Subject: Compact AC servo motor for our small axes

Hello,

We sell small electric axes and servo drives to machine builders under our own name, and we'd like a compact AC servo motor made for us to complete the range. We expect 20,000 a year. It is a middle-priced product: reliability comes first, but the price is compared.

The motor gives 100 W: 0.32 N m continuously at 3,000 rpm, 0.96 N m at peak, and up to 6,000 rpm. Our drive has a 300 V DC link and supplies 1.3 A continuously and 3.9 A at peak. The continuous rating applies in 40 °C air with the motor on an aluminium plate of 175 x 200 x 10 mm. Insulation is to class F. Motors may be stored at -20 °C.

It must fit our axes: a 40 mm square face, a 30 h7 pilot 2.5 mm high, and two M3 screws on a 45 mm circle, upper left and lower right, put in from the motor's side. The shaft end is plain, 8 h6, and stands 20 mm out. Belts load it with 120 N across at its middle and 60 N along it, either way. We want 15,000 hours from the bearings at 3,000 rpm under that load.

Behind the face there is room for 110 mm of length. The body stays within the 40 mm square, except on top, where the cable outlets may bring the total height to 65 mm, free cable not counted. Mass is at most 650 g with cables.

The drive needs absolute position, 20 bits a turn, with turns counted while the power is off; it supplies 5 V and a 3.6 V battery. Both cables are 5.5 mm thick and at least 250 mm long. One ends in a four-pole nylon power plug, the other in a six-pole plug of the IEEE 1394 pattern. Our workshop must be able to change either cable without taking out the rotor.

Oil mist and splashes are normal: IP65 for the body, IP54 at the shaft.

Regards

## Design

## What the ratings ask for

- **Power:** 0.32 N m x 314 rad/s = 100 W.
- **Shaft load:** the front bearing's middle lies 10.4 mm behind the mounting face and the rear one's 73.5 mm. With 120 N acting 10 mm in front of the face, the rear bearing takes 120 x 20.4 / 63.1 = 39 N and the front one 159 N.
- **Heat:** a phase has 4.3 ohm, so 3 x 1.3² x 4.3 = 22 W cold, and about 30 W with the copper at 120 °C. It must leave through the housing and the mounting face.
- **Section:** the mounting screws go in from behind, so two corners of the body must stay open over its whole length.

## How large a stator fits in 40 mm

The open corners are arcs of R3.1 round the mounting holes, which lie 22.5 mm from the axis. A 37 mm bore leaves 22.5 - 3.1 - 18.5 = 0.9 mm of wall there, and 1.5 mm at the flats. A 38 mm bore would leave 0.4 mm, so 37 mm is the limit.

With a 22.4 mm stator bore and a 38.5 mm stack, rated torque needs a shear of 0.32 / (π/2 x 0.0224² x 0.0385) = 10.5 kPa in the air gap. That is reasonable for strong magnets and a potted winding.

## Main choices

| Question | Chosen | Also weighed | Why it loses |
|---|---|---|---|
| Poles on 12 slots | 10, winding factor 0.933 | 8, factor 0.866 | 7 % less torque per ampere; the peak has only 6 % in hand |
| Stator iron | 12 loose teeth, wound singly | one-piece ring, needle-wound | a 1.5 mm needle lane takes 2.0 of the 7.2 mm² of each coil side |
| Housing | extrusion between two cast ends | one casting | 1° of draft over 71 mm is 1.2 mm, more than the thin wall has |
| Fixed bearing | rear | front | aluminium outgrows steel by 0.05 mm over 73.5 mm and 60 K, a sixth of the encoder's 0.3 mm gap |
| Power cable | plug under a hood | cores soldered to the winding | the cable couldn't be changed from outside |

The price of the rear fixed bearing is that the shaft end moves slightly as the motor warms.

## Torque from 1.3 A

Each coil has 52 turns of 0.315 mm wire, four coils in series to a phase. With an estimated 0.83 T in the gap, the flux linkage is 0.933 x 208 x 2 x 0.83 x 0.0112 x 0.0385 / 5 = 0.0278 Wb. Torque at 1.3 A is 1.5 x 5 x 0.0278 x 1.84 = 0.38 N m cold. Magnets lose about 0.1 % per kelvin, so 60 K brings it to 0.36 N m, before iron loss and seal drag.

At 3.9 A the iron begins to saturate, and this peak sets the length of the stator and rotor stacks. With 35 mm I estimate 0.99 N m cold and 0.93 N m hot, which is short of 0.96 N m. The stacks are therefore 38.5 mm long: 0.93 x 38.5 / 35 = 1.02 N m hot.

At 6,000 rpm the back EMF peaks at √3 x 0.0278 x 3,142 = 151 V between phases, well under 300 V.

Current density is 1.3 / 0.078 = 17 A/mm², which is high. The winding is therefore potted, and the stator is bonded into the housing.

Cogging repeats every 360 / 60 = 6°. The magnets stand in two rows, 3° apart, so the main ripple of one row opposes that of the other. A glass wrap holds them and leaves 0.4 mm of air.

## Bearings and shaft

In front sits a 9 x 20 x 6 bearing, close behind the pilot. Its outer ring slides, and a wave washer preloads it with 19 N. It lasts (2,480 / 159)³ = 3,790 million turns, or 21,000 h at 3,000 rpm.

The rear 6 x 19 x 6 bearing takes thrust both ways: inward against the shield's shoulder, outward through a circlip and a screwed retainer. Its worst case is 39 N across with 60 + 19 = 79 N along, an equivalent load of about 144 N. That gives (2,340 / 144)³ = 4,290 million turns, or 24,000 h.

The shaft's most stressed section is the 8.7 mm relief under the front bearing's rear edge: 39 N x 60.9 mm / 64.6 mm³ = 37 MPa. Even tripled for the notch, that is 111 MPa, well under the 250 MPa or so that C45 bears in rotating bending.

The 9 mm collar that carries seal and front bearing begins at the mounting face, 1.5 mm in front of the seal. Begun 3 mm further out, it would stop a pulley bored for 8 mm 3 mm short of the face.

## Position feedback

The encoder is a bought optical unit without bearings of its own. A unit with bearings would need a coupling and more length. Disc and hub sit on the shaft's tail, and a shim chosen after gauging sets the 0.3 mm gap.

## Getting two cables out dry

Both cables carry a crimped grip with a flat-sided flange, held by its outlet against pull, push and twist.

The power cores plug into a socket on the connection board through a window in the housing. A hood covers them, with a flat gasket below and a rubber grommet round the cable. The earth core has its own screw on the housing and the most slack.

The encoder cable leaves through a sloping plate on the rear cover and leans forward over the motor, so it adds nothing to the length. Its plug passes down a wireway to the encoder.

Three O-rings seal the round joints. Each 1 mm cord sits in 0.75 mm, a squeeze of 25 %. A 9 x 20 x 4 lip seal closes the shaft exit.

## Pieces, materials and processes at 20,000 a year

| Pieces | Material | Process | What it asks of the shape |
|---|---|---|---|
| Housing | aluminium 6063-T6 | extruded, bored, milled | one section throughout |
| Front flange, rear shield, encoder cover, outlet plate | aluminium A380 | die-cast; all but the plate machined | draft, cored pockets |
| Stator and rotor laminations | electrical steel M270-35A | stamped, bonded | 0.35 mm layers |
| End insulators, hood | PBT-GF30 V0 | injection-moulded | no undercuts |
| Connection board | FR4 | etched, drilled | a ring that clears the rotor |
| Shaft | steel C45 | turned, hardened, ground | reliefs at ground shoulders |
| Balance rings | brass C360 | turned | metal to drill away |
| Grommets | rubber NBR | moulded | must strip from the mould |
| Hood gasket | rubber NBR | die-cut | flat |
| Bearing retainer | steel DC01 | stamped | flat |
| Terminal pins | brass C260 | headed from wire | knurled foot |

Bearings, seals, magnets, encoder, plugs, wire and screws are bought.

## Assembly and service

1. Stack, insulate and wind each tooth; close the ring and solder on the board.
2. Slide the stator into the warmed housing from the front, up to its shoulder, and pot it.
3. Lay in the power cable, plug it in and screw the hood down.
4. Build the rotor with both bearings and the rear shield, and slide it in from behind. The 20 mm front bearing passes the 22.4 mm bore.
5. Fit the front flange and seal, then shim, encoder, cover and outlet plate.

The power cable is changed by lifting the hood, the encoder cable by removing plate and cover. A spare encoder cable comes with plate and grommet already on it, since its plugs don't pass through them. The rotor stays in place.

## Check against the brief

| Target | Verdict |
|---|---|
| 0.32 N m and 100 W at 3,000 rpm | to be tested; 0.36 N m warm leaves 0.04 N m for iron loss and drag |
| 0.96 N m peak | to be tested on a hot motor: 1.02 N m by calculation, but the 6 % in hand rests on estimates |
| 6,000 rpm on 300 V | met: 151 V back EMF |
| Rating on the plate at 40 °C, class F | to be tested; most PBT is rated for only 130 to 140 °C, so the end insulators need a grade approved in a class F (155 °C) system |
| Storage at -20 °C | to be tested; the 0.9 mm wall is the place to watch |
| Face, pilot, screws | met: 40 mm square, 30 h7 x 2.5 mm, two 3.4 mm holes on a 45 mm circle, upper left and lower right, open from behind |
| Shaft end 8 h6, 20 mm out | met: all 20 mm are at 8 h6, since the 9 mm collar begins at the mounting face |
| 15,000 h | met by calculation: 21,000 h front, 24,000 h rear |
| 110 mm long, 65 mm high | met: 100 mm, and 54.7 mm over the outlet's screw heads; only the outlets leave the 40 mm square |
| 650 g | to be confirmed by weighing a motor with its cables: 455 g frame with cables + 143 g rotor = 598 g by estimate |
| 20 bits, turns counted | met by the bought encoder: 20 bit, multi-turn, on the drive's 5 V and 3.6 V battery |
| Cables of 250 mm | met: over 300 mm, 5.5 mm thick, with the four-pole nylon and the six-pole IEEE 1394 plug |
| Cable change with the rotor in place | met |
| IP65, IP54 | to be tested |
| Middle price | not costed; quotes for 20,000 a year and the buyer's target price are needed before release |

One limit for the fitter: the open corners take a 6 mm washer under the M3 head, not the usual 7 mm one.

design.py (build123d, millimetres) builds the pieces and their assembly, and ends with product, the parts list, where each made piece names the folder of its shop programs. Its other words: bodies: what moves as one, the first standing still; joins: how the copies of a body hold; joints: a tree, each at 0 in the pose drawn; cables: drawn only; order: each copy with the way it comes from, and how far; show: about six seconds of the product at work; stands: false if it is held, hung or bolted down; mounted: what a wall, door or bench holds; in_place: wound, tied or threaded where it sits; yearly: how many are made in a year; spec: the ratings, loads, sizes and flows of such a product; drives: what moves each axis; tools: tool points with their payload. Part 1 of 2:

FILE: design.py
"""AC servo motor, 40 mm flange, 100 W: 12 slots, 10 poles, optical multi-turn encoder, two leads.

The shaft lies along y and points to -y. Stations (..._Y) are measured from the mounting face.
"""
import functools
import math

from build123d import *


# Frame and mounting face: flange 40 with pilot 30 h7 and two M3 holes on a circle of 45
FRAME = 40
HALF = FRAME / 2
CORNER_R = 1.2
PILOT_D, PILOT_H = 30, 2.5
HOLE_CIRCLE = 45
HOLE = HOLE_CIRCLE / 2 * math.cos(math.radians(45))
MOUNT_HOLES = [(-HOLE, HOLE), (HOLE, -HOLE)]
TIE_HOLES = [(HOLE, HOLE), (-HOLE, -HOLE)]
RELIEF_R, RELIEF_EDGE_R = 3.1, 1.5  # the arc is centred on the mounting hole, and takes a knurled head or a washer of 6
RELIEF_WALL = HOLE - RELIEF_R
FLANGE_T = 5.5
SHIELD_Y = 76.5
COVER_Y = 82
BODY_L = 100
DRAFT, CORE_DRAFT = 1, 2
LEAD_IN = 0.4

# Screws: head diameter, socket, pitch and clearance hole of ISO 4762 by thread size
HEAD_D = {2: 3.8, 2.5: 4.5, 3: 5.5}
SOCKET = {2: 1.5, 2.5: 2, 3: 2.5}
PITCH = {2: 0.4, 2.5: 0.45, 3: 0.5}
CLEAR_D = {2: 2.4, 2.5: 2.9, 3: 3.4}
DRILL_POINT = 140
TIE_M, TIE_L, TIE_THREAD, TIE_DRILL = 3, 10, 9, 10.5
COUNTERBORE_D, COUNTERBORE_H, COUNTERBORE_CHAMFER = 5.9, 3.2, 0.25
SMALL_M = 2
OUTLET_M, OUTLET_L, OUTLET_THREAD, OUTLET_DRILL = 2.5, 8, 6, 7

# Spigots of flange and rear shield, each with an O-ring 35.5 x 1
SEAT_D, SEAT_L = 37, 4
SPIGOT_D, SPIGOT_L, SPIGOT_BORE = 36.95, 3.5, 33
O_RING_D, O_RING_CORD = 35.5, 1
GROOVE_W, GROOVE_MID = 1.5, 1.6

# One dowel through the rear shield clocks it on the housing, and the cover on it
DOWEL_D, DOWEL_L, DOWEL_AT, DOWEL_HOLE_D, DOWEL_HOLE_L = 2, 10, (17.8, 10.7), 2.1, 3

# Front flange, seal and floating bearing 699
RECESS_D, SEAL_Y = 20, 1.5
SEAL_W = 4
LEDGE_D, LEDGE_T = 16, 0.8
WAVE_D, WAVE_BORE, WAVE_T, WAVE_FITTED, WAVE_FREE, WAVES = 19.7, 15.8, 0.2, 1.1, 1.9, 3  # 19 N of preload
FRONT_BEARING = (9, 20, 6)
FRONT_BEARING_Y = SEAL_Y + SEAL_W + LEDGE_T + WAVE_FITTED
FRONT_SEAT_D = 20.02  # G7, so that the outer ring slides
FRONT_HUB_D, FRONT_HUB_END = 24, 13
POCKET_FLOOR, POCKET_R, RIB_W, RIB_R, RIB_END, RIBS = 2.8, 0.8, 1.6, 0.5, 8, 4

# Housing: an extrusion whose hole has a pad at the top for the hood's threads, with a channel that clocks the stator's socket
HOUSING_L = SHIELD_Y - FLANGE_T
EXTRUDED_D, PAD_Z, PAD_R = 35.6, 12.8, 2
CHANNEL_W, CHANNEL_Z, CHANNEL_R = 9.6, 16.1, 0.5
HEAD_ROOM_D, PAD_Y = 36.4, 62.9
HOOD_SCREW_L, HOOD_THREAD, HOOD_DRILL = 8, 5.4, 6.1  # blind, so that no water follows the threads in
PLUG_WINDOW_W, PLUG_WINDOW_L, PLUG_WINDOW_R = 8.2, 4.6, 1.3
EARTH_X, EARTH_Y, EARTH_L = 6.5, 70.5, 5

# Stator: twelve loose teeth, each stacked, insulated and wound by itself, then closed into a ring
SLOTS = 12
SLOT_PITCH = 360 / SLOTS
SHEET, LAYERS = 0.35, 110  # every stack is gauged to its length, +0 / -0.35, by a sheet more or less
STACK_L, STACK_Y = SHEET * LAYERS, 17
STACK_END = STACK_Y + STACK_L
STATOR_D, STATOR_BORE = 37.01, 22.4  # bonded into the warmed housing; 0.01 tight centres it, and stays elastic at -20 C
TOOTH_W, SHOE_BACK, SLOT_FLOOR, SLOT_MOUTH, SLOT_R = 2.8, 12.1, 16, 1, 0.2
TONGUE_AT, TONGUE_D, TONGUE_PLAY = 17.55, 0.9, 0.02
PEG_AT, PEG_HOLE_D, PEG_D, PEG_L = 17.2, 1.2, 1.1, 1.4
LINER_T, LINER_OUT = 0.15, 1.5  # the liner stands out at both ends, and laps the insulator's cap, cheek and block
CAP_T, CAP_R = 1.5, 0.6
INSULATOR_D, INSULATOR_BORE, CHEEK_H, CHEEK_W = 35.8, 22.6, 3, 5.2
BLOCK_W, BLOCK_H, POST_D, POST_H = 7, 3.5, 1.2, 0.8
COIL_FROM, COIL_TO, COIL_BORE = SHOE_BACK + LINER_T, SLOT_FLOOR - LINER_T, TOOTH_W + 2 * LINER_T  # 52 turns of 0.315 wire in seven layers
COIL_GAP = 2 * LINER_T + 0.1
PIN_D, PIN_L, PIN_CHAMFER, PIN_SUNK, PIN_GRIP, PIN_OUT, PIN_SIDE = 0.8, 5, 0.1, 2, 0.008, 16.8, 1.5
WRAP_D, WRAP_H = 1.45, 0.6
POTTING_H, POTTING_STEP_D, POTTING_STEP_H, POTTING_CAP_H = 4.7, 25.4, 3.6, 1.2

# Connection board with the socket for the three phases, whose mouth looks up at the housing's window
BOARD_D, BOARD_BORE, BOARD_T = 35.8, INSULATOR_BORE, 1.6
BOARD_Y = STACK_END + BLOCK_H + POST_H
PIN_HOLE_D = 1
PHASES, PHASE_PITCH = "UVW", 2.5
PHASE_SOCKET, PHASE_SOCKET_Z, PHASE_MOUTH, PHASE_MOUTH_R, PHASE_FOOT_L = (9.2, 4.8, 4.5), 15.8, (7.6, 3.2, 2.9), 0.8, 2.2
PHASE_SOCKET_Y = BOARD_Y + BOARD_T + POTTING_CAP_H + PHASE_SOCKET[1] / 2
PHASE_PIN_W, PHASE_LEG_Z, PHASE_PIN_OUT, PHASE_PLUG_OUT, CORE_WIRE_D, CORE_SUNK = 0.64, 12.4, 0.3, 4.8, 1.3, 2.5

# Rotor
POLES, STAGGER = 10, 3
CORE_D, CORE_BORE = 17.4, 11
NIB_W, NIB_H = 0.5, 0.4
MAGNET_T, MAGNET_EDGE, MAGNET_ARC = 1.9, 0.65, 32
ROTOR_D = 21.6
RING_D, RING_BORE, RING_T, RING_CHAMFER = 21, 11.04, 2.5, 0.3  # the rings slide on, and are bonded

# Rear shield and fixed bearing 626
SHIELD_T = COVER_Y - SHIELD_Y
REAR_BEARING = (6, 19, 6)  # C 2340 N: 24,000 h under the rated shaft loads and the preload
REAR_BEARING_Y = SHIELD_Y - REAR_BEARING[2]
REAR_SEAT_D = 19.02  # G7, with room for the retaining compound
REAR_HUB_D, REAR_HOLE_D, WEB_T = 23, 16, 2.5
BOSS_W, BOSS_AT, BOSS_END = 5.5, 13.5, 16  # two bosses, tapped through: the retainer's screws from the front, the encoder's from behind
RETAINER_T, RETAINER_D, RETAINER_EAR_D, RETAINER_L = 1.2, 23, 6, 5
CIRCLIP_GROOVE_D, CIRCLIP_GROOVE_W, CIRCLIP_T = 5.7, 0.8, 0.7  # DIN 471 for a shaft of 6

# Shaft: end 8 h6 x 20
SHAFT_D, SHAFT_OUT, SHAFT_CHAMFER = 8, 20, 0.5
BEARING_GRIP, CORE_GRIP = 0.005, 0.012  # k5 journals and the core's light press fit
STOP_D, STOP_L, NECK_D, NECK_R, TAIL_Y = 13, 2.5, 8.4, 1, 87
STEP_CHAMFER, RELIEF_W, RELIEF_DEPTH = 0.3, 0.8, 0.15
HUB_M, HUB_L, HUB_THREAD, HUB_DRILL = 3, 8, 6.5, 8

# Encoder
ENCODER_Y = SHIELD_Y + WEB_T
ENCODER_SEAT_D, ENCODER_D, ENCODER_BORE, ENCODER_H, ENCODER_L = 32, 31.95, 12.5, 11, 16
ENCODER_PEG_Z, ENCODER_PEG_D, ENCODER_PEG_L, ENCODER_PEG_HOLE = 11, 1.5, 1.5, (1.6, 2)  # it fits one way round
ENCODER_BOARD_D, ENCODER_BOARD_T = 34, 1
ENCODER_TOP_Y = ENCODER_Y + ENCODER_H + ENCODER_BOARD_T
HUB_D, HUB_BORE_L, HUB_FLOOR = 10, 7, 2
SHIM = (6, 3, 0.5)  # between shaft and hub; picked from 0.1 to 1 in steps of 0.05 after gauging the tail, so that the disc runs 0.3 from the chip
HUB_Y = TAIL_Y + SHIM[2]
DISC_D, DISC_T, DISC_GAP = 22, 0.8, 1.2
HEADER, HEADER_X, HEADER_Z, HEADER_WALL, HEADER_PITCH, HEADER_GRIP = (10.4, 5, 5), 4, 10.5, 0.7, 1.25, 0.04

# Cable grips: a hexagon crimp on the jacket, with a D-shaped flange that its outlet holds both ways and against turning
GRIP_D, GRIP_T, GRIP_L, GRIP_HEX, GRIP_BORE = 8, 0.8, 3.8, 5.6, 4.9
GRIP_PLAY, GRIP_WAY = 0.2, 6.6

# Encoder cover with its sloping outlet
COVER_L = BODY_L - COVER_Y
COVER_WALL, COVER_BORE, COVER_EDGE_R = 2, 36, 0.6
COVER_SCREWS = [(-17.8, 10.7), (17.8, -10.7)]
COVER_SCREW_L, COVER_NOTCH_D, COVER_NOTCH_H = 20, 4.4, 2.2
CORED_AT, CORED_D, CORED_DEPTHS = 16, 4.6, (7, 14)
TOWER_Z, TOWER_LEAN, TOWER_CHAMFER = 22, 6, 0.4
TOWER_X = (HALF - RELIEF_WALL) / 2
SLOPE, OUTLET_Y, OUTLET_Z = 40, 90.2, 26.9
PLATE_L, PLATE_T, PLATE_FRONT_W, PLATE_BACK_W, PLATE_DRAFT, PLATE_R = 14, 3, 32.6, 30.6, 4, 1
PLATE_SCREW_PITCH = (25.2, 7)
LEAD_D, LEAD_OFF = 5.5, 6.4
GRIP_WAY_DEPTH, WIREWAY_W, WIREWAY_L = 7.5, 6.2, 12.4
SEAL_PAD_W, SEAL_PAD_T, SEAL_POCKET_W, SEAL_POCKET_H = 10, 1, 10.3, 0.8
SLEEVE_D, SLEEVE_OUT, SLEEVE_RECESS_D, SLEEVE_RECESS_H, GROMMET_BORE = 6.8, 1.5, 7.8, 0.8, 5.3

# Power hood, and the grommet that forms its arched nose
HOOD_X, HOOD_Y = 4, 65
GASKET_T, GASKET_HOLE_D = 0.8, 3.9
BEAD_W, BEAD_H, BEAD_IN = 0.8, 0.2, 0.4  # only this bead squeezes the gasket, with about 140 N
LIMITER_D, LIMITER_BORE, LIMITER_FLANGE_D, LIMITER_FLANGE_T, LIMITER_GRIP = 3.7, 2.7, 4.8, 0.5, 0.05  # they take the screws' preload
HOOD_FOOT_W, HOOD_FOOT_H, HOOD_FOOT_R, HOOD_L = 24, 0.8, 0.4, 20
HOOD_W, HOOD_SIDE_H, HOOD_TOP_W, HOOD_H, HOOD_EDGE_R = 21.2, 2.5, 12.7, 10.2, 0.5
HOOD_WALL, SADDLE_RIB = 1.5, 1.2
NOSE_W, NOSE_L, NOSE_Z = 10, 2, 4.2
HOOD_SCREW_AT, HOOD_NOTCH_W = 7.5, 5.2
GROMMET_W, GROMMET_SQUEEZE, GROMMET_COLLAR_W, GROMMET_COLLAR_T = 7.8, 0.15, 8.8, 0.8
LEAD_Z = HALF + GASKET_T + NOSE_Z
JACKET_END = HOOD_Y - HOOD_L / 2 + HOOD_WALL + GROMMET_COLLAR_T + GRIP_PLAY / 2 + GRIP_L
LUG_D, LUG_T, LUG_REACH, LUG_BARREL_D, LUG_BARREL_L, LOCK_WASHER_D, LOCK_WASHER_T = 5, 0.5, 6.2, 2.4, 3, 5.5, 0.4

SIGNAL_PLUG, SIGNAL_PLUG_AT = (19, 33, 12.4), (50.2, 32)
SIGNAL_NOSE, SIGNAL_BEVEL, SIGNAL_MOUTH, SIGNAL_PITCH, SCREEN_T = (11.2, 7.5, 6.4), 2.1, (7.2, 3.2), 2, 0.15
LATCH, LATCH_CHAMFER, BUTTON_Y, BUTTON = (2.3, 2, 3.9), 0.3, 22.5, (4, 11, 5)
POWER_PLUG, POWER_PLUG_AT = (11.5, 22, 11.5), (75.2, 53)
POWER_PITCH, POWER_CAVITY_D, POWER_CAVITY_L, POWER_PIN_D = 5.6, 4.4, 8, 1.2
LEAD_SUNK, POWER_PIN_SUNK, POWER_PIN_GRIP = 8, 5, 0.012

BACK, FORWARD = (0, 1, 0), (0, -1, 0)
LOW = (Align.CENTER, Align.CENTER, Align.MIN)


def tan(degrees):
    return math.tan(math.radians(degrees))


def polar(radius, degrees):
    return radius * math.cos(math.radians(degrees)), radius * math.sin(math.radians(degrees))


def across(y=0):
    """The plane square to the shaft at y, seen from the front: x to the right, y up."""
    return Plane.XZ.offset(-y)


def from_behind(y):
    """The same plane for holes that are drilled from the rear."""
    return Plane((0, y, 0), x_dir=(1, 0, 0), z_dir=BACK)


def outline(points, plane=Plane.XY):
    """A closed polygon; a corner (x, y, radius) is rounded."""
    with BuildSketch(plane) as sketch:
        with BuildLine():
            Polyline(*[p[:2] for p in points], close=True)
        make_face()
        for x, y, radius in (p for p in points if len(p) == 3):
            fillet(sketch.vertices().sort_by_distance((x, y, 0))[0], radius)
    return sketch.sketch


def ring(outer, bore, plane=Plane.XZ):
    with BuildSketch(plane) as sketch:
        Circle(outer / 2)
        Circle(bore / 2, mode=Mode.SUBTRACT)
    return sketch.sketch


def drilled(d, depth):
    """A blind hole down from z = 0, with the drill's point."""
    with BuildPart() as hole:
        point = d / 2 / tan(DRILL_POINT / 2)
        revolve(outline([(0, 0), (d / 2, 0), (d / 2, -depth), (0, -depth - point)], Plane.XZ), Axis.Z)
    return hole.part


def tapped(size, thread, depth):
    """A blind tapped hole down from z = 0."""
    with BuildPart() as hole:
        add(drilled(size - PITCH[size], depth))
        Cylinder(size / 2, thread, align=(Align.CENTER, Align.CENTER, Align.MAX))
    return hole.part


def spigot_profile(face, way):
    """Radius and y along a spigot with its O-ring groove, from the face to the tip."""
    r, floor = SPIGOT_D / 2, O_RING_D / 2
    near, far = GROOVE_MID - GROOVE_W / 2, GROOVE_MID + GROOVE_W / 2
    steps = [(r, 0), (r, near), (floor, near), (floor, far), (r, far), (r, SPIGOT_L - LEAD_IN), (r - LEAD_IN, SPIGOT_L)]
    return [(radius, face + way * y) for radius, y in steps]


def body_corners(top=None):
    """The body's section, relieved behind the mounting holes; top replaces its two upper corners."""
    w = RELIEF_WALL
    top = top or [(HALF, HALF, CORNER_R), (-w, HALF, RELIEF_EDGE_R)]
    return [*top, (-w, w, RELIEF_R), (-HALF, w, RELIEF_EDGE_R), (-HALF, -HALF, CORNER_R),
            (w, -HALF, RELIEF_EDGE_R), (w, -w, RELIEF_R), (HALF, -w, RELIEF_EDGE_R)]


# ---------------------------------------------------------------- frame

def flange_pocket(end):
    """The cored room between hub and spigot, with its ribs; it runs on to y = end."""
    hub = lambda y: FRONT_HUB_D / 2 + (FRONT_HUB_END - y) * tan(CORE_DRAFT)
    rim = lambda y: SPIGOT_BORE / 2 - (FLANGE_T + SPIGOT_L - y) * tan(CORE_DRAFT)
    with BuildPart() as pocket:
        floor = [(wall(POCKET_FLOOR), POCKET_FLOOR, POCKET_R) for wall in (hub, rim)]
        revolve(outline([(hub(end), end), *floor, (rim(end), end)]), Axis.Y)
        with BuildSketch(across(RIB_END)):
            with PolarLocations((FRONT_HUB_D + SPIGOT_BORE) / 4, RIBS, start_angle=45):
                Rectangle(SPIGOT_BORE / 4, RIB_W)
        extrude(amount=RIB_END, taper=-CORE_DRAFT, mode=Mode.SUBTRACT)
        fillet([e for e in pocket.edges(Select.NEW) if e.center().Y < RIB_END - 1], RIB_R)
    return pocket.part


def flange_bore():
    """Radius and y through the flange: seal seat, ledge, bearing seat."""
    ledge, seat, edge = SEAL_Y + SEAL_W, FRONT_SEAT_D / 2, LEAD_IN / 2
    return [(RECESS_D / 2 + edge, -PILOT_H), (RECESS_D / 2, edge - PILOT_H), (RECESS_D / 2, ledge), (LEDGE_D / 2, ledge),
            (LEDGE_D / 2, ledge + LEDGE_T), (seat, ledge + LEDGE_T), (seat, FRONT_HUB_END - LEAD_IN), (seat + LEAD_IN, FRONT_HUB_END)]


def make_front_flange():
    """Origin: the middle of the mounting face."""
    with BuildPart() as flange:
        with BuildSketch(across()):
            RectangleRounded(FRAME, FRAME, CORNER_R)
        extrude(amount=-FLANGE_T, taper=DRAFT)
        pilot, inside = PILOT_D / 2, (FRONT_HUB_D + SPIGOT_BORE) / 4
        revolve(outline([(0, -PILOT_H), (pilot - LEAD_IN, -PILOT_H), (pilot, LEAD_IN - PILOT_H), (pilot, FLANGE_T),
                         *spigot_profile(FLANGE_T, 1), (inside, FLANGE_T + SPIGOT_L), (inside, FRONT_HUB_END), (0, FRONT_HUB_END)]), Axis.Y)
        add(flange_pocket(FRONT_HUB_END + 1), mode=Mode.SUBTRACT)
        revolve(outline([(0, -PILOT_H), *flange_bore(), (0, FRONT_HUB_END)]), Axis.Y, mode=Mode.SUBTRACT)
        with Locations(across()):
            with Locations(*MOUNT_HOLES):
                Hole(CLEAR_D[TIE_M] / 2, FLANGE_T)
            with Locations(*TIE_HOLES):
                CounterBoreHole(CLEAR_D[TIE_M] / 2, COUNTERBORE_D / 2, COUNTERBORE_H, FLANGE_T)
                CounterSinkHole(COUNTERBORE_D / 2, COUNTERBORE_D / 2 + COUNTERBORE_CHAMFER, COUNTERBORE_H, 90)
    return flange.part


def housing_section():
    with BuildSketch() as hole:
        Circle(EXTRUDED_D / 2)
        split(bisect_by=Plane.XZ.offset(-PAD_Z))
        fillet(hole.vertices().group_by(Axis.Y)[-1], PAD_R)
        with Locations((HOOD_X, PAD_Z)):
            Rectangle(CHANNEL_W, 2 * (CHANNEL_Z - PAD_Z))
        fillet([v for v in hole.vertices() if abs(v.X - HOOD_X) < CHANNEL_W / 2 + 0.1 and v.Y > 0], CHANNEL_R)
    with BuildSketch() as section:
        add(outline(body_corners()))
        add(hole.sketch, mode=Mode.SUBTRACT)
    return section.sketch


def housing_bores():
    """Radius and y of the front bore (spigot seat, stator seat, room for the winding heads) and of the rear seat."""
    seat, stop, pad = SEAT_D / 2, STACK_END - FLANGE_T, PAD_Y - FLANGE_T
    front = [(seat + LEAD_IN, 0), (seat, LEAD_IN), (seat, stop), (HEAD_ROOM_D / 2, stop), (HEAD_ROOM_D / 2, pad)]
    rear = [(seat + LEAD_IN, HOUSING_L), (seat, HOUSING_L - LEAD_IN), (seat, HOUSING_L - SEAT_L)]
    return front, rear


def hood_holes():
    return [(HOOD_X + side * HOOD_SCREW_AT, HOOD_Y - FLANGE_T) for side in (-1, 1)]


def make_housing():
    """Origin: on the axis, in the front face."""
    with BuildPart() as housing:
        extrude(across() * housing_section(), HOUSING_L, dir=BACK)
        for bore in housing_bores():
            revolve(outline([(0, bore[0][1]), *bore, (0, bore[-1][1])]), Axis.Y, mode=Mode.SUBTRACT)
        with Locations(*[Location((x, y, z), (turn, 0, 0)) for x, z in TIE_HOLES for y, turn in ((0, 90), (HOUSING_L, -90))]):
            add(tapped(TIE_M, TIE_THREAD, TIE_DRILL), mode=Mode.SUBTRACT)
        with Locations(from_behind(HOUSING_L) * Pos(DOWEL_AT[0], -DOWEL_AT[1])):
            add(drilled(DOWEL_HOLE_D, DOWEL_HOLE_L), mode=Mode.SUBTRACT)
        with Locations((0, 0, HALF)), Locations(*hood_holes()):
            add(tapped(OUTLET_M, HOOD_THREAD, HOOD_DRILL), mode=Mode.SUBTRACT)
        with BuildSketch(Plane.XY.offset(HALF)):
            with Locations((EARTH_X, EARTH_Y - FLANGE_T)):
                Circle(OUTLET_M / 2)
            with Locations((HOOD_X, PHASE_SOCKET_Y - FLANGE_T)):
                RectangleRounded(PLUG_WINDOW_W, PLUG_WINDOW_L, PLUG_WINDOW_R)
        extrude(amount=-HALF / 2, mode=Mode.SUBTRACT)
    return housing.part


def shield_pocket(end):
    """The cored room round the rear hub, less the bosses for retainer and encoder; it runs on to y = end."""
    hub_l = REAR_BEARING[2]
    hub = lambda y: REAR_HUB_D / 2 + (hub_l + y) * tan(CORE_DRAFT)
    rim = lambda y: SPIGOT_BORE / 2 - (SPIGOT_L + y) * tan(CORE_DRAFT)
    with BuildPart() as pocket:
        revolve(outline([(hub(end), end), (hub(0), 0, POCKET_R), (rim(0), 0, POCKET_R), (rim(end), end)]), Axis.Y)
        with BuildSketch(across(1)):
            Rectangle(FRAME, BOSS_W + 2 * (hub_l + 1) * tan(CORE_DRAFT))
        extrude(amount=2 - end, taper=CORE_DRAFT, mode=Mode.SUBTRACT)
    return pocket.part


def shield_bore():
    """Radius and y through the rear shield: bearing seat, shoulder, encoder seat."""
    seat, hub_l, end = REAR_SEAT_D / 2, REAR_BEARING[2], SHIELD_T + SPIGOT_L
    return [(seat + LEAD_IN, -hub_l), (seat, LEAD_IN - hub_l), (seat, 0), (REAR_HOLE_D / 2, 0), (REAR_HOLE_D / 2, WEB_T),
            (ENCODER_SEAT_D / 2, WEB_T), (ENCODER_SEAT_D / 2, end - LEAD_IN), (ENCODER_SEAT_D / 2 + LEAD_IN, end)]


def make_rear_shield():
    """Origin: on the axis, in the face that meets the housing."""
    hub_l = REAR_BEARING[2]
    with BuildPart() as shield:
        extrude(outline(body_corners(), across()), SHIELD_T, dir=BACK, taper=DRAFT)
        revolve(outline([(0, -hub_l), (BOSS_END, -hub_l), (BOSS_END, -SPIGOT_L), *spigot_profile(0, -1)[::-1],
                         *spigot_profile(SHIELD_T, 1), (0, SHIELD_T + SPIGOT_L)]), Axis.Y)
        add(shield_pocket(-hub_l - 1), mode=Mode.SUBTRACT)
        revolve(outline([(0, -hub_l), *shield_bore(), (0, SHIELD_T + SPIGOT_L)]), Axis.Y, mode=Mode.SUBTRACT)
        with Locations(*[from_behind(SHIELD_T) * Pos(x, -z) for x, z in TIE_HOLES]):
            CounterBoreHole(CLEAR_D[TIE_M] / 2, COUNTERBORE_D / 2, COUNTERBORE_H, SHIELD_T)
        with BuildSketch(across(-hub_l)):
            with Locations(*COVER_SCREWS, (BOSS_AT, 0), (-BOSS_AT, 0)):
                Circle(SMALL_M / 2)
            with Locations(DOWEL_AT):
                Circle(DOWEL_D / 2)
        extrude(amount=-hub_l - SHIELD_T, mode=Mode.SUBTRACT)
        with Locations(from_behind(WEB_T) * Pos(0, -ENCODER_PEG_Z)):
            add(drilled(*ENCODER_PEG_HOLE), mode=Mode.SUBTRACT)
    return shield.part


def make_bearing_retainer():
    with BuildPart() as retainer:
        with BuildSketch() as sketch:
            Circle(RETAINER_D / 2)
            SlotCenterToCenter(2 * BOSS_AT, RETAINER_EAR_D, rotation=90)
            fillet([v for v in sketch.vertices() if abs(math.hypot(v.X, v.Y) - RETAINER_D / 2) < 0.01 and abs(v.Y) > 1], RETAINER_T)
            Circle(REAR_HOLE_D / 2, mode=Mode.SUBTRACT)
            with Locations((0, BOSS_AT), (0, -BOSS_AT)):
                Circle(CLEAR_D[SMALL_M] / 2, mode=Mode.SUBTRACT)
        extrude(amount=RETAINER_T)
    return retainer.part


# ---------------------------------------------------------------- encoder cover and its outlet

def outlet_plane():
    """The seat of the outlet plate, in the cover's coordinates; its y runs up the slope."""
    return Plane((TOWER_X, OUTLET_Y - COVER_Y, OUTLET_Z), x_dir=(1, 0, 0), z_dir=(0, *polar(1, 90 + SLOPE)))


def before_outlet(reach):
    """Side view (y, z) of what lies in front of the ledge and the sloping seat."""
    y, z = OUTLET_Y - COVER_Y, OUTLET_Z
    foot = y - (z - TOWER_Z) / tan(SLOPE)
    return [(-reach, TOWER_Z - (foot + reach) * tan(CORE_DRAFT)), (foot, TOWER_Z), (y + reach, z + reach * tan(SLOPE)),
            (-reach, z + reach * tan(SLOPE))]


def cover_body(stock=0):
    """The cover's outside; stock lengthens it at the front."""
    rise = PLATE_L
    lean = rise * tan(TOWER_LEAN)
    tower = [(HALF, TOWER_Z), (HALF - lean, TOWER_Z + rise), (lean - RELIEF_WALL, TOWER_Z + rise), (-RELIEF_WALL, TOWER_Z)]
    apex, down = outlet_plane().from_local_coords((0, PLATE_L / 2, 0)), -outlet_plane().z_dir * COVER_L
    with BuildSketch(across(-stock)) as section:
        add(outline(body_corners(tower)))
        if stock:
            offset(amount=stock * tan(DRAFT), kind=Kind.INTERSECTION)
    with BuildPart() as body:
        extrude(section.sketch, COVER_L + stock, dir=BACK, taper=DRAFT)
        extrude(outline(before_outlet(COVER_L), Plane.YZ), FRAME, both=True, mode=Mode.SUBTRACT)
        behind = [apex - down, apex + down, apex + down + Vector(0, 0, FRAME)]
        extrude(outline([(p.Y, p.Z) for p in behind], Plane.YZ), FRAME, both=True, mode=Mode.SUBTRACT)
        fillet(body.faces().sort_by(Axis.Y)[-1].edges(), COVER_EDGE_R)
    return body.part


def cover_room(stock=0):
    """The cored room for the encoder, and the two cored corners."""
    depth = COVER_L - COVER_WALL
    wall = lambda y: COVER_BORE / 2 - y * tan(CORE_DRAFT)
    with BuildPart() as room:
        revolve(outline([(0, -stock), (wall(-stock), -stock), (wall(depth), depth, 1), (0, depth)]), Axis.Y)
        for way, deep in zip((1, -1), CORED_DEPTHS):
            with Locations(Location((way * CORED_AT, -stock, way * CORED_AT), (-90, 0, 0))):
                Cone(CORED_D / 2 + stock * tan(CORE_DRAFT), CORED_D / 2 - deep * tan(CORE_DRAFT), deep + stock, align=LOW)
    return room.part


def cover_wireway(top=OUTLET_Z + PLATE_T):
    """The cored way from the outlet straight down into the encoder's room, beside the lead's grip; it begins at the height top."""
    between = WIREWAY_L - WIREWAY_W
    with BuildPart() as way:
        with BuildSketch(Plane.XY.offset(top)), Locations((TOWER_X + LEAD_OFF - between / 2, OUTLET_Y - COVER_Y)):
            SlotCenterToCenter(between, WIREWAY_W + 2 * (top - OUTLET_Z - PLATE_T) * tan(CORE_DRAFT))
        extrude(amount=HALF / 2 - top, taper=CORE_DRAFT)
    return way.part


def cover_notches():
    """Room for the heads of the cover's screws, open to the side and to the relief."""
    with BuildSketch(across(COVER_L)) as notches:
        for x, z in COVER_SCREWS:
            with Locations((x + math.copysign(COVER_NOTCH_D / 2, x), z + math.copysign(COVER_NOTCH_D / 2, z))):
                RectangleRounded(2 * COVER_NOTCH_D, 2 * COVER_NOTCH_D, COVER_NOTCH_D / 2)
    return notches.sketch


def make_encoder_cover():
    """Origin: on the axis, in the front face."""
    seat = SEAT_D / 2
    with BuildPart() as cover:
        add(cover_body())
        chamfer(cover.faces().sort_by(Axis.Y)[0].edges().sort_by(Axis.Z)[-1], TOWER_CHAMFER)
        add(cover_room(), mode=Mode.SUBTRACT)
        add(cover_wireway(), mode=Mode.SUBTRACT)
        for width, depth in ((GRIP_D + GRIP_PLAY, GRIP_T), (GRIP_WAY, GRIP_WAY_DEPTH)):  # the grip's flange lies on the ledge between them
            with BuildSketch(outlet_plane()):
                SlotCenterToCenter(2 * LEAD_OFF, width)
            extrude(amount=-depth, mode=Mode.SUBTRACT)
        revolve(outline([(0, 0), (seat + LEAD_IN, 0), (seat, LEAD_IN), (seat, SEAT_L), (0, SEAT_L)]), Axis.Y, mode=Mode.SUBTRACT)
        extrude(cover_notches(), COVER_NOTCH_H, dir=FORWARD, mode=Mode.SUBTRACT)
        with Locations(across()), Locations(*COVER_SCREWS):
            Hole(CLEAR_D[SMALL_M] / 2, COVER_L)
        with Locations(across()), Locations(DOWEL_AT):
            add(drilled(DOWEL_HOLE_D, DOWEL_HOLE_L), mode=Mode.SUBTRACT)
        with Locations(outlet_plane()), GridLocations(*PLATE_SCREW_PITCH, 2, 2):
            add(tapped(OUTLET_M, OUTLET_THREAD, OUTLET_DRILL), mode=Mode.SUBTRACT)
    return cover.part


def make_outlet_plate():
    """Origin: the middle of its underside."""
    front, back, half = PLATE_FRONT_W / 2, PLATE_BACK_W / 2, PLATE_L / 2
    with BuildPart() as plate:
        extrude(outline([(-front, -half, PLATE_R), (front, -half, PLATE_R), (back, half, PLATE_R), (-back, half, PLATE_R)]), PLATE_T,
                taper=PLATE_DRAFT)
        fillet(plate.faces().sort_by(Axis.Z)[-1].edges(), LEAD_IN)
        with BuildSketch():
            SlotCenterToCenter(2 * LEAD_OFF, SEAL_POCKET_W)
        extrude(amount=SEAL_POCKET_H, taper=PLATE_DRAFT, mode=Mode.SUBTRACT)
        spread = PLATE_T * tan(CORE_DRAFT)
        with Locations((-LEAD_OFF, 0)):
            Cone(SLEEVE_D / 2 - spread, SLEEVE_D / 2, PLATE_T, align=LOW, mode=Mode.SUBTRACT)
        with BuildSketch(Plane.XY.offset(PLATE_T)), Locations((-LEAD_OFF, 0)):
            Circle(SLEEVE_RECESS_D / 2)
        extrude(amount=-SLEEVE_RECESS_H, taper=PLATE_DRAFT, mode=Mode.SUBTRACT)
        with GridLocations(*PLATE_SCREW_PITCH, 2, 2):
            Cone(CLEAR_D[OUTLET_M] / 2 - spread, CLEAR_D[OUTLET_M] / 2, PLATE_T, align=LOW, mode=Mode.SUBTRACT)
    return plate.part


def make_outlet_grommet():
    """The encoder lead's sleeve and the plate's gasket in one. Origin: the middle of its underside."""
    height = SEAL_PAD_T - SEAL_POCKET_H + PLATE_T + SLEEVE_OUT
    with BuildPart() as grommet:
        with BuildSketch():
            SlotCenterToCenter(2 * LEAD_OFF, SEAL_PAD_W)
        extrude(amount=SEAL_PAD_T)
        with Locations((-LEAD_OFF, 0)):
            Cylinder(SLEEVE_D / 2, height, align=LOW)
            Hole(GROMMET_BORE / 2, height)
    return grommet.part


# ---------------------------------------------------------------- power outlet

def arch(width, y, draft=0, floor=0):
    """An outline across the lead: a half round on two legs."""
    r, spread = width / 2, (NOSE_Z - floor) * tan(draft)
    with BuildSketch(across(y)) as sketch:
        with BuildLine():
            Polyline((-r, NOSE_Z), (-r - spread, floor), (r + spread, floor), (r, NOSE_Z))
            ThreePointArc((r, NOSE_Z), (0, NOSE_Z + r), (-r, NOSE_Z))
        make_face()
    return sketch.sketch


def gable(wall, front, back):
    """The hood's body, or with a wall the room in it, from y = front to back."""
    side = math.atan2(HOOD_W - HOOD_TOP_W, 2 * (HOOD_H - HOOD_SIDE_H))
    foot, top, height = HOOD_W / 2 - wall, HOOD_TOP_W / 2 - wall * math.tan(math.pi / 4 - side / 2), HOOD_H - wall
    knee, lean = HOOD_SIDE_H - wall * math.tan(side / 2), height * tan(DRAFT)
    half = [(foot, 0), (foot - knee * tan(DRAFT), knee), (top, height)]
    with BuildPart() as body:
        extrude(outline(mirrored(half), across()), HOOD_L, both=True)
        extrude(outline([(front, 0), (back, 0), (back - lean, height), (front + lean, height)], Plane.YZ), HOOD_W, both=True, mode=Mode.INTERSECT)
    return body.part


def hood_notches(width, z):
    with BuildSketch(Plane.XY.offset(z)) as notches:
        with GridLocations(2 * HOOD_SCREW_AT + HOOD_W / 2, 0, 2, 1):
            SlotCenterToCenter(HOOD_W / 2, width)
    return notches.sketch


def hood_room():
    """All that the core forms: the arch for the grommet, the bay for its collar, the saddle with the slot for the grip, and the wiring room."""
    front, slot_l = -HOOD_L / 2, GRIP_T + GRIP_PLAY
    slot = JACKET_END - HOOD_Y + GRIP_PLAY / 2 - slot_l
    lean = HOOD_H * tan(DRAFT / 2)
    with BuildPart() as pocket:
        extrude(arch(GRIP_D + GRIP_PLAY, front, DRAFT), HOOD_L, dir=BACK)
        extrude(outline([(slot - lean, 0), (slot + slot_l + lean, 0), (slot + slot_l, HOOD_H), (slot, HOOD_H)], Plane.YZ),
                HOOD_W, both=True, mode=Mode.INTERSECT)
    with BuildPart() as room:
        add(gable(HOOD_WALL, slot + slot_l + SADDLE_RIB + lean, HOOD_L / 2 - HOOD_WALL))
        extrude(hood_notches(HOOD_NOTCH_W + 2 * HOOD_WALL, 0), HOOD_H, taper=-DRAFT, mode=Mode.SUBTRACT)
        add(gable(HOOD_WALL, front + HOOD_WALL, slot - SADDLE_RIB - lean))
        fillet([e for e in room.edges() if e.center().Z > HOOD_SIDE_H / 5], HOOD_EDGE_R)
        extrude(arch(GROMMET_W, front - 1, DRAFT, floor=-1), HOOD_WALL + 2, dir=BACK)
        extrude(arch(GRIP_WAY, front, DRAFT), HOOD_L / 2 - 1, dir=BACK)
        add(pocket.part)
    return room.part


def make_power_hood():
    """It is lowered over the wired lead. Origin: the middle of its underside, between the screws."""
    with BuildPart() as hood:
        add(gable(0, -HOOD_L / 2, HOOD_L / 2))
        fillet([e for e in hood.edges() if e.center().Z > HOOD_SIDE_H / 3], HOOD_EDGE_R)
        with BuildSketch():
            RectangleRounded(HOOD_FOOT_W, HOOD_L, HOOD_EDGE_R)
        extrude(amount=HOOD_FOOT_H, taper=DRAFT)
        for side in (1, -1):
            wall = side * (HOOD_W / 2 - HOOD_SIDE_H * tan(DRAFT))
            blend = [(wall, HOOD_FOOT_H + 2 * HOOD_FOOT_R), (wall, HOOD_FOOT_H, HOOD_FOOT_R), (wall + side * 2 * HOOD_FOOT_R, HOOD_FOOT_H),
                     (wall, HOOD_FOOT_H / 2), (wall - side * HOOD_FOOT_R, HOOD_FOOT_H)]
            extrude(outline(blend, across()), HOOD_L / 2 - HOOD_EDGE_R - 0.1, both=True)
        with BuildSketch():
            RectangleRounded(HOOD_W - 2 * BEAD_IN, HOOD_L - 2 * BEAD_IN, HOOD_WALL)
            add(hood_notches(HOOD_NOTCH_W - BEAD_IN / 2, 0), mode=Mode.SUBTRACT)
            offset(amount=-BEAD_W, mode=Mode.SUBTRACT)
        extrude(amount=-BEAD_H)
        extrude(hood_notches(HOOD_NOTCH_W, HOOD_SIDE_H), HOOD_H, taper=-DRAFT, mode=Mode.SUBTRACT)
        add(hood_room(), mode=Mode.SUBTRACT)
        with Locations((0, 0, HOOD_SIDE_H)), GridLocations(2 * HOOD_SCREW_AT, 0, 2, 1):
            CounterBoreHole((LIMITER_D - LIMITER_GRIP) / 2, LIMITER_FLANGE_D / 2 + 0.1, LIMITER_FLANGE_T, HOOD_SIDE_H)
    return hood.part


def make_power_grommet():
    """The nose, a neck that the hood's front wall squeezes, and a collar behind it. Origin: on the gasket, in the hood's front face."""
    with BuildPart() as grommet:
        extrude(arch(NOSE_W, 0, floor=-GROMMET_SQUEEZE), NOSE_L, dir=FORWARD)
        fillet([e for e in grommet.faces().sort_by(Axis.Y)[0].edges() if e.center().Z > 1], HOOD_EDGE_R)
        extrude(arch(GROMMET_W + 2 * GROMMET_SQUEEZE, 0, floor=-GROMMET_SQUEEZE), HOOD_WALL, dir=BACK)
        extrude(arch(GROMMET_COLLAR_W, HOOD_WALL, floor=-GROMMET_SQUEEZE), GROMMET_COLLAR_T, dir=BACK)
        with Locations(across(-NOSE_L)), Locations((0, NOSE_Z)):
            Hole(GROMMET_BORE / 2, NOSE_L + HOOD_WALL + GROMMET_COLLAR_T)
    return grommet.part


def mirrored(half):
    """A whole outline from its half at positive x."""
    return [*half, *[(-x, *rest) for x, *rest in half[::-1]]]


def gasket_corners():
    x, y, nose, r = HOOD_FOOT_W / 2, HOOD_L / 2, NOSE_W / 2, HOOD_EDGE_R
    return mirrored([(nose, -y - NOSE_L, r), (nose, -y, r), (x, -y, r), (x, y, r)])


def gasket_window():
    """Narrow round the phase plug, wide round the earth lug."""
    plug, lug, y, back = PLUG_WINDOW_W / 2, EARTH_X - HOOD_X + LOCK_WASHER_D / 2 + 0.3, PLUG_WINDOW_L / 2, HOOD_L / 2 - HOOD_WALL
    return mirrored([(plug, -y, 1), (plug, y, 1), (lug, y + lug - plug, 1), (lug, back, 1)])


def make_hood_gasket():
    with BuildPart() as gasket:
        with BuildSketch():
            add(outline(gasket_corners()))
            add(outline(gasket_window()), mode=Mode.SUBTRACT)
            with GridLocations(2 * HOOD_SCREW_AT, 0, 2, 1):
                Circle(GASKET_HOLE_D / 2, mode=Mode.SUBTRACT)
        extrude(amount=GASKET_T)
    return gasket.part


# ---------------------------------------------------------------- stator

def beside_slot(out, gap):
    """The point at out along a tooth that keeps the distance gap from the middle of the slot beside it."""
    return out, out * tan(SLOT_PITCH / 2) - gap / math.cos(math.radians(SLOT_PITCH / 2))


def make_stator_lamination():
    """One tooth with its shoe and its share of the yoke, which has a tongue and a groove. Origin: on the motor's axis; the tooth lies along x."""
    half = [beside_slot(STATOR_BORE / 2 - 1, SLOT_MOUTH / 2), beside_slot(SHOE_BACK, SLOT_MOUTH / 2), (SHOE_BACK, TOOTH_W / 2, SLOT_R),
            (SLOT_FLOOR, TOOTH_W / 2, SLOT_R), beside_slot(SLOT_FLOOR, 0), beside_slot(HALF, 0)]
    with BuildPart() as lamination:
        with BuildSketch():
            add(ring(STATOR_D, STATOR_BORE, Plane.XY))
            add(outline([*[(x, -y, *radius) for x, y, *radius in half], *half[::-1]]), mode=Mode.INTERSECT)
            with Locations(polar(TONGUE_AT, SLOT_PITCH / 2)):
                Circle(TONGUE_D / 2)
            with Locations(polar(TONGUE_AT, -SLOT_PITCH / 2)):
                Circle((TONGUE_D + TONGUE_PLAY) / 2, mode=Mode.SUBTRACT)
            with Locations((PEG_AT, 0)):
                Circle(PEG_HOLE_D / 2, mode=Mode.SUBTRACT)
        extrude(amount=SHEET)
    return lamination.part


def make_slot_liner():
    """Laid in open; after winding, its two flaps are folded over the coil's side. Origin: on the motor's axis, in the middle of the stack."""
    side = outline([(COIL_FROM, COIL_BORE / 2), (COIL_TO, COIL_BORE / 2), beside_slot(COIL_TO, COIL_GAP / 2), beside_slot(COIL_FROM, COIL_GAP / 2)])
    with BuildPart() as liner:
        with BuildSketch():  # the flaps' overlap is drawn as one film
            add(side)
            offset(amount=LINER_T)
            add(side, mode=Mode.SUBTRACT)
        extrude(amount=STACK_L / 2 + LINER_OUT, both=True)
    return liner.part


def teeth():
    return [Rot(0, 0, SLOT_PITCH * k) for k in range(SLOTS)]


def tooth_pins():
    """Start and end pin of a coil, seen from the rear."""
    return [Pos(PIN_OUT, side) for side in (-PIN_SIDE, PIN_SIDE)]


def pin_places():
    return [tooth * pin for tooth in teeth() for pin in tooth_pins()]


def tooth_ends():
    """The front and the rear face of a tooth's stack, from the rear one."""
    return [Location((0, 0, -STACK_L), (180, 0, 0)), Location()]


def make_end_insulator():
    """One end of one tooth: a cap between the liners, a cheek at the bore, a block for the pins. Origin: on the axis, in the stack's face."""
    side, lap = TOOTH_W / 2, 0.3
    with BuildPart() as insulator:
        cap = outline([(-side, 0), (side, 0), (side, CAP_T, CAP_R), (-side, CAP_T, CAP_R)], Plane.YZ.offset(SHOE_BACK - lap))
        extrude(cap, SLOT_FLOOR - SHOE_BACK + 2 * lap, dir=(1, 0, 0))
        with BuildSketch():
            Rectangle(SHOE_BACK, CHEEK_W, align=(Align.MIN, Align.CENTER))
            Circle(INSULATOR_BORE / 2, mode=Mode.SUBTRACT)
        extrude(amount=CHEEK_H)
        with BuildSketch():
            with Locations((SLOT_FLOOR, 0)):
                Rectangle(HALF, BLOCK_W, align=(Align.MIN, Align.CENTER))
            Circle(INSULATOR_D / 2, mode=Mode.INTERSECT)
        extrude(amount=BLOCK_H, taper=DRAFT / 2)
        with Locations((0, 0, BLOCK_H)):
            with Locations((PIN_OUT, 0)):
                Cylinder(POST_D / 2, POST_H, align=LOW)
            with Locations(*tooth_pins()):
                Hole((PIN_D - PIN_GRIP) / 2, PIN_SUNK)
        with Locations((PEG_AT, 0, -PEG_L)):
            Cylinder(PEG_D / 2, PEG_L, align=LOW)
    return insulator.part


def make_terminal_pin():
    """Its foot is knurled, and bites into the insulator."""
    with BuildPart() as pin:
        Cylinder(PIN_D / 2, PIN_L, align=LOW)
        chamfer(pin.edges().filter_by(GeomType.CIRCLE), PIN_CHAMFER)
    return pin.part


def winding(start, end):
    """The outside of a coil from start to end along its tooth, with its two ends wrapped round their pins."""
    with BuildPart() as body:
        for out in (start, end):
            build = beside_slot(out, COIL_GAP / 2)[1] - COIL_BORE / 2
            with BuildSketch(Plane.YZ.offset(out)), Locations((0, -STACK_L / 2)):
                RectangleRounded(COIL_BORE + 2 * build, STACK_L + 2 * (CAP_T + build), build)
        loft()
        with BuildSketch(Plane.XY.offset(BLOCK_H)), Locations(*tooth_pins()):
            Circle(WRAP_D / 2)
            Rectangle(WRAP_D, WRAP_H / 2, align=(Align.MAX, Align.CENTER))
            Circle(PIN_D / 2, mode=Mode.SUBTRACT)
        extrude(amount=WRAP_H)
    return body.part


def make_coil():
    """Wound in layers on the loose tooth. Origin: on the axis, at the stack's rear end."""
    with BuildPart() as coil:
        add(winding(COIL_FROM, COIL_TO))
        with Locations((0, 0, -STACK_L / 2)):
            Box(SEAT_D, COIL_BORE, STACK_L + 2 * CAP_T, mode=Mode.SUBTRACT)
    return coil.part


def phase_offsets():
    return [PHASE_PITCH * (k - 1) for k in range(len(PHASES))]


def phase_pads():
    """Where the socket's legs are soldered, seen from the rear as the board's top."""
    return {name: (-HOOD_X - x, PHASE_LEG_Z) for name, x in zip(PHASES, phase_offsets())}


def make_connection_board():
    with BuildPart() as board:
        with BuildSketch():
            add(ring(BOARD_D, BOARD_BORE, Plane.XY))
            with Locations(*pin_places(), *[Pos(*pad) for pad in phase_pads().values()]):
                Circle(PIN_HOLE_D / 2, mode=Mode.SUBTRACT)
        extrude(amount=BOARD_T)
    return board.part


def wound_tooth():
    """What a tooth's coil, liners, insulators and pins take up."""
    film = [beside_slot(out, COIL_GAP / 2 - LINER_T) for out in (SHOE_BACK, SLOT_FLOOR)]
    with BuildPart() as tooth:
        add(winding(SHOE_BACK - 0.1, SLOT_FLOOR + 0.1))
        extrude(outline([*[(x, -y) for x, y in film], *film[::-1]], Plane.XY.offset(-STACK_L / 2)), STACK_L / 2 + LINER_OUT, both=True)
        with Locations(*tooth_ends()):
            add(make_end_insulator())
        with Locations((0, 0, BLOCK_H - PIN_SUNK)), Locations(*tooth_pins()):
            Cylinder(PIN_D / 2, PIN_L, align=LOW)
    return tooth.part


def make_potting():
    """Epoxy round both winding heads, through the slots, and over the board with all its joints and the socket's foot. Origin: as the coil's."""
    bore, front, head = INSULATOR_BORE / 2, -STACK_L, BOARD_Y - STACK_END
    with BuildPart() as resin:
        extrude(ring(HEAD_ROOM_D, INSULATOR_BORE, Plane.XY), head + BOARD_T + POTTING_CAP_H)
        revolve(outline([(bore, front), (SEAT_D / 2, front), (SEAT_D / 2, front - POTTING_H), (POTTING_STEP_D / 2, front - POTTING_H),
                         (POTTING_STEP_D / 2, front - POTTING_STEP_H), (bore, front - POTTING_STEP_H)], Plane.XZ), Axis.Z)
        with BuildSketch():
            with PolarLocations(bore, SLOTS, start_angle=SLOT_PITCH / 2):
                Rectangle(2 * (SHOE_BACK + SLOT_MOUTH / 2 - bore), SLOT_MOUTH)
            Circle(bore, mode=Mode.SUBTRACT)
        extrude(amount=front)
        with Locations(*teeth()):
            add(wound_tooth(), mode=Mode.SUBTRACT)
        with Locations((0, 0, head)):
            Cylinder(BOARD_D / 2, BOARD_T, align=LOW, mode=Mode.SUBTRACT)
            with Locations(*phase_pads().values()):
                Cylinder(PIN_HOLE_D / 2, 2 * PHASE_PIN_OUT, mode=Mode.SUBTRACT)
        with Locations((-HOOD_X, PHASE_SOCKET_Z - PHASE_SOCKET[2] + PHASE_FOOT_L / 2, head + BOARD_T)):
            Box(PHASE_SOCKET[0], PHASE_FOOT_L, POTTING_CAP_H, align=LOW, mode=Mode.SUBTRACT)
    return resin.solids().sort_by(SortBy.VOLUME)[-1]


# ---------------------------------------------------------------- rotor

def shaft_steps():
    """Diameter, start and end of each step, from the tip; the first, second, third and last are ground."""
    stop = STACK_END + RING_T
    ends = [-SHAFT_OUT, 0, FRONT_BEARING_Y + FRONT_BEARING[2], stop, stop + STOP_L, REAR_BEARING_Y, TAIL_Y]
    sizes = [SHAFT_D, FRONT_BEARING[0] + BEARING_GRIP, CORE_BORE + CORE_GRIP, STOP_D, NECK_D, REAR_BEARING[0] + BEARING_GRIP]
    return [(d, a + SHAFT_OUT, b + SHAFT_OUT) for d, a, b in zip(sizes, ends, ends[1:])]


def shaft_grooves():
    """Diameter, start and width of the wheel's reliefs at three shoulders, and of the circlip's groove."""
    _, front, core, _, _, tail = shaft_steps()
    under = lambda step: round(step[0], 1) - 2 * RELIEF_DEPTH
    return [(under(front), front[2] - RELIEF_W, RELIEF_W), (under(core), core[2] - RELIEF_W, RELIEF_W), (under(tail), tail[1], RELIEF_W),
            (CIRCLIP_GROOVE_D, SHIELD_Y + SHAFT_OUT + CIRCLIP_T - CIRCLIP_GROOVE_W, CIRCLIP_GROOVE_W)]

def make_shaft():
    """Origin: the middle of the tip."""
    end, front, core, stop, neck, tail = shaft_steps()
    with BuildPart() as shaft:
        profile = [(d / 2, y) for d, *ys in shaft_steps() for y in ys]
        profile[2] = (front[0] / 2, front[1] + SHAFT_CHAMFER)  # a cone leads the seal's lip onto the collar
        revolve(outline([(0, 0), *profile, (0, tail[2])]), Axis.Y)
        rim = lambda d, y: [e for e in shaft.edges().filter_by(GeomType.CIRCLE) if abs(e.radius - d / 2) + abs(e.arc_center.Y - y) < 0.01]
        chamfer(rim(end[0], 0), SHAFT_CHAMFER)
        chamfer(rim(*core[:2]) + rim(stop[0], stop[2]) + rim(tail[0], tail[2]), STEP_CHAMFER)
        fillet(rim(*neck[:2]), NECK_R)
        for d, y, width in shaft_grooves():
            extrude(ring(STOP_D, d, across(y)), width, dir=BACK, mode=Mode.SUBTRACT)
        with Locations(from_behind(tail[2])):
            add(tapped(HUB_M, HUB_THREAD, HUB_DRILL), mode=Mode.SUBTRACT)
    return shaft.part


def make_rotor_lamination():
    """Ten nibs on the rim space the magnets, and clock each of the two stacks in the pressing jig."""
    with BuildPart() as lamination:
        with BuildSketch():
            Circle(CORE_D / 2)
            with PolarLocations(CORE_D / 2, POLES, start_angle=180 / POLES):
                Rectangle(2 * NIB_H, NIB_W)
            Circle(CORE_BORE / 2, mode=Mode.SUBTRACT)
        extrude(amount=SHEET)
    return lamination.part


def magnet_section():
    """Thick in the middle and thin at the edges, for a sine field."""
    seat, side = CORE_D / 2, MAGNET_ARC / 2
    with BuildSketch() as section:
        with BuildLine():
            inner = ThreePointArc(polar(seat, -side), (seat, 0), polar(seat, side))
            outer = ThreePointArc(polar(seat + MAGNET_EDGE, -side), (seat + MAGNET_T, 0), polar(seat + MAGNET_EDGE, side))
            Line(inner @ 0, outer @ 0)
            Line(inner @ 1, outer @ 1)
        make_face()
    return section.sketch


def make_magnet():
    """Origin: on the axis."""
    with BuildPart() as magnet:
        extrude(magnet_section(), STACK_L / 2, dir=(0, 0, 1))
    return magnet.part


def make_balance_ring():
    with BuildPart() as balance:
        extrude(ring(RING_D, RING_BORE, Plane.XY), RING_T)
        rims = balance.edges().filter_by(GeomType.CIRCLE).group_by(SortBy.RADIUS)
        chamfer([*rims[0], rims[1].sort_by(Axis.Z)[-1]], RING_CHAMFER)
    return balance.part


def magnet_turns():
    """Row and angle of each magnet; the two rows are staggered against cogging."""
    return [(row, row_turn(row) + 360 / POLES * k) for row in (0, 1) for k in range(POLES)]


def row_turn(row):
    return STAGGER * (row - 0.5)


def make_rotor_wrap():
    """Glass tape whose resin fills the valleys between the magnets. Origin: at the stack's front end."""
    lap = RING_T - RING_CHAMFER
    with BuildPart() as wrap:
        extrude(ring(ROTOR_D, RING_D, Plane.XY.offset(-lap)), STACK_L + 2 * lap)
        for row in (0, 1):
            with BuildSketch(Plane.XY.offset(row * STACK_L / 2)):
                add(ring(ROTOR_D, CORE_D + 2 * MAGNET_EDGE + 0.2, Plane.XY))
                with PolarLocations(0, POLES, start_angle=row_turn(row)):
                    add(magnet_section(), mode=Mode.SUBTRACT)
            extrude(amount=STACK_L / 2)
    return wrap.part


def make_tube(outer, bore, length):
    with BuildPart() as tube:
        extrude(ring(outer, bore, Plane.XY), length)
    return tube.part


# ---------------------------------------------------------------- bought parts

def make_screw(size, length):
    """ISO 4762."""
    with BuildPart() as screw:
        Cylinder(HEAD_D[size] / 2, size, align=LOW)
        with Locations((0, 0, -length)):
            Cylinder(size / 2, length, align=LOW)
        ends = screw.edges().filter_by(GeomType.CIRCLE).sort_by(Axis.Z)
        chamfer([ends[0], ends[-1]], size / 10)
        with BuildSketch(Plane.XY.offset(size)):
            RegularPolygon(SOCKET[size] / 2, 6, major_radius=False)
        extrude(amount=-0.55 * size, mode=Mode.SUBTRACT)
        with Locations((0, 0, size)):
            add(drilled(0.95 * SOCKET[size], 0.55 * size), mode=Mode.SUBTRACT)
    return screw.part


def make_dowel():
    """ISO 2338."""
    with BuildPart() as dowel:
        Cylinder(DOWEL_D / 2, DOWEL_L, align=LOW)
        chamfer(dowel.edges().filter_by(GeomType.CIRCLE), DOWEL_D / 10)
    return dowel.part


def make_limiter():
    """Flanged brass sleeve. Origin: the face that the screw's head bears on."""
    with BuildPart() as limiter:
        extrude(ring(LIMITER_FLANGE_D, LIMITER_BORE, Plane.XY), -LIMITER_FLANGE_T)
        extrude(ring(LIMITER_D, LIMITER_BORE, Plane.XY), -HOOD_SIDE_H - GASKET_T)
    return limiter.part


def race_d(bore, outer):
    return bore + 0.32 * (outer - bore)


def ball_track(bore, outer, width, play=0):
    """The room that the balls sweep."""
    with BuildPart() as track:
        with Locations((0, 0, width / 2)):
            Torus((outer + bore) / 4, 0.14 * (outer - bore) + play)
    return track.part


def make_inner_ring(bore, outer, width):
    """With its deep groove, by which it holds the outer ring both ways."""
    with BuildPart() as inner:
        extrude(ring(race_d(bore, outer) - 0.1, bore, Plane.XY), width)
        add(ball_track(bore, outer, width, 0.05), mode=Mode.SUBTRACT)
    return inner.part


def make_outer_ring(bore, outer, width):
    """With its balls, and a seal sunk in each face."""
    race, land, r, sunk = race_d(bore, outer) / 2, outer / 2 - 0.13 * (outer - bore), outer / 2, 0.3
    with BuildPart() as bearing:
        revolve(outline([(race, sunk), (land, sunk), (land, 0), (r, 0, sunk), (r, width, sunk), (land, width),
                         (land, width - sunk), (race, width - sunk)], Plane.XZ), Axis.Z)
        add(ball_track(bore, outer, width))
    return bearing.part


def make_wave_washer():
    """Drawn at its free height, so that it presses."""
    swing, steps = (WAVE_FREE - WAVE_T) / 2, 12 * WAVES
    rims = [Edge.make_spline([(*polar(d / 2, 360 * k / steps), swing * math.cos(2 * math.pi * WAVES * k / steps) - WAVE_T / 2)
                              for k in range(steps)], periodic=True) for d in (WAVE_BORE, WAVE_D)]
    with BuildPart() as washer:
        add(Solid.extrude(Face.make_surface_from_curves(*rims), (0, 0, WAVE_T)))
    return washer.part


def make_circlip():
    """DIN 471, 6 x 0.7."""
    with BuildPart() as clip:
        with BuildSketch():
            with Locations((0, -0.35)):
                Circle(4.1)
            with GridLocations(2.8, 0, 2, 1), Locations((0, 3.9)):
                Circle(1.35)
                Circle(0.575, mode=Mode.SUBTRACT)
            Circle(CIRCLIP_GROOVE_D / 2, mode=Mode.SUBTRACT)
            Rectangle(0.7, 6, align=(Align.CENTER, Align.MIN), mode=Mode.SUBTRACT)
        extrude(amount=CIRCLIP_T)
    return clip.part


def make_shaft_seal():
    """Closed face outward, lip toward the bearing."""
    r, shaft, edge = RECESS_D / 2 + 0.1, FRONT_BEARING[0] / 2, 0.3
    with BuildPart() as seal:
        revolve(outline([(shaft + 0.1, 0), (r - edge, 0), (r, edge), (r, SEAL_W - edge), (r - edge, SEAL_W), (r - 1.3, SEAL_W), (r - 1.3, 1.2),
                         (shaft + 1.2, 1.2), (shaft + 1.2, SEAL_W - 0.6), (shaft + 0.3, SEAL_W - 0.6), (shaft - 0.15, SEAL_W - 1.2),
                         (shaft + 0.4, 1)], Plane.XZ), Axis.Z)
    return seal.part


def make_o_ring():
    with BuildPart() as o_ring:
        Torus((O_RING_D + O_RING_CORD) / 2, O_RING_CORD / 2)
    return o_ring.part


def make_encoder_frame():
    """A cup with a locating peg, two screw posts and the light source's tower under the disc."""
    floor, wall = 2.5, 1.5
    with BuildPart() as frame:
        extrude(ring(ENCODER_D, ENCODER_BORE, Plane.XY), floor)
        with Locations((0, ENCODER_PEG_Z, -ENCODER_PEG_L)):
            Cylinder(ENCODER_PEG_D / 2, ENCODER_PEG_L, align=LOW)
        extrude(ring(ENCODER_D, ENCODER_D - 2 * wall, Plane.XY), ENCODER_H)
        with Locations((0, -DISC_D / 2)):
            Box(6, 8, ENCODER_H - DISC_GAP - DISC_T - 1, align=LOW)
        with GridLocations(2 * BOSS_AT, 0, 2, 1):
            Cylinder(2.1, ENCODER_H, align=LOW)
            Hole(CLEAR_D[SMALL_M] / 2, ENCODER_H)
    return frame.part


def make_encoder_board():
    """With the read chip toward the disc, and processor, line driver and backup capacitor on top."""
    with BuildPart() as board:
        extrude(ring(ENCODER_BOARD_D, HUB_D - 2, Plane.XY), ENCODER_BOARD_T)
        with GridLocations(2 * BOSS_AT, 0, 2, 1):
            Hole(CLEAR_D[SMALL_M] / 2, ENCODER_BOARD_T)
        with Locations((0, -9, -0.9)):
            Box(5, 5, 0.9, align=LOW)
        with Locations((0, 0, ENCODER_BOARD_T)):
            with Locations((0, -10.5)):
                Box(7, 7, 1.4, align=LOW)
            with Locations((-9, -7), (8.5, 5)):
                Box(3, 3, 1, align=LOW)
            with Locations((9, -7.5)):
                Cylinder(2.4, 3.5, align=LOW)
    return board.part
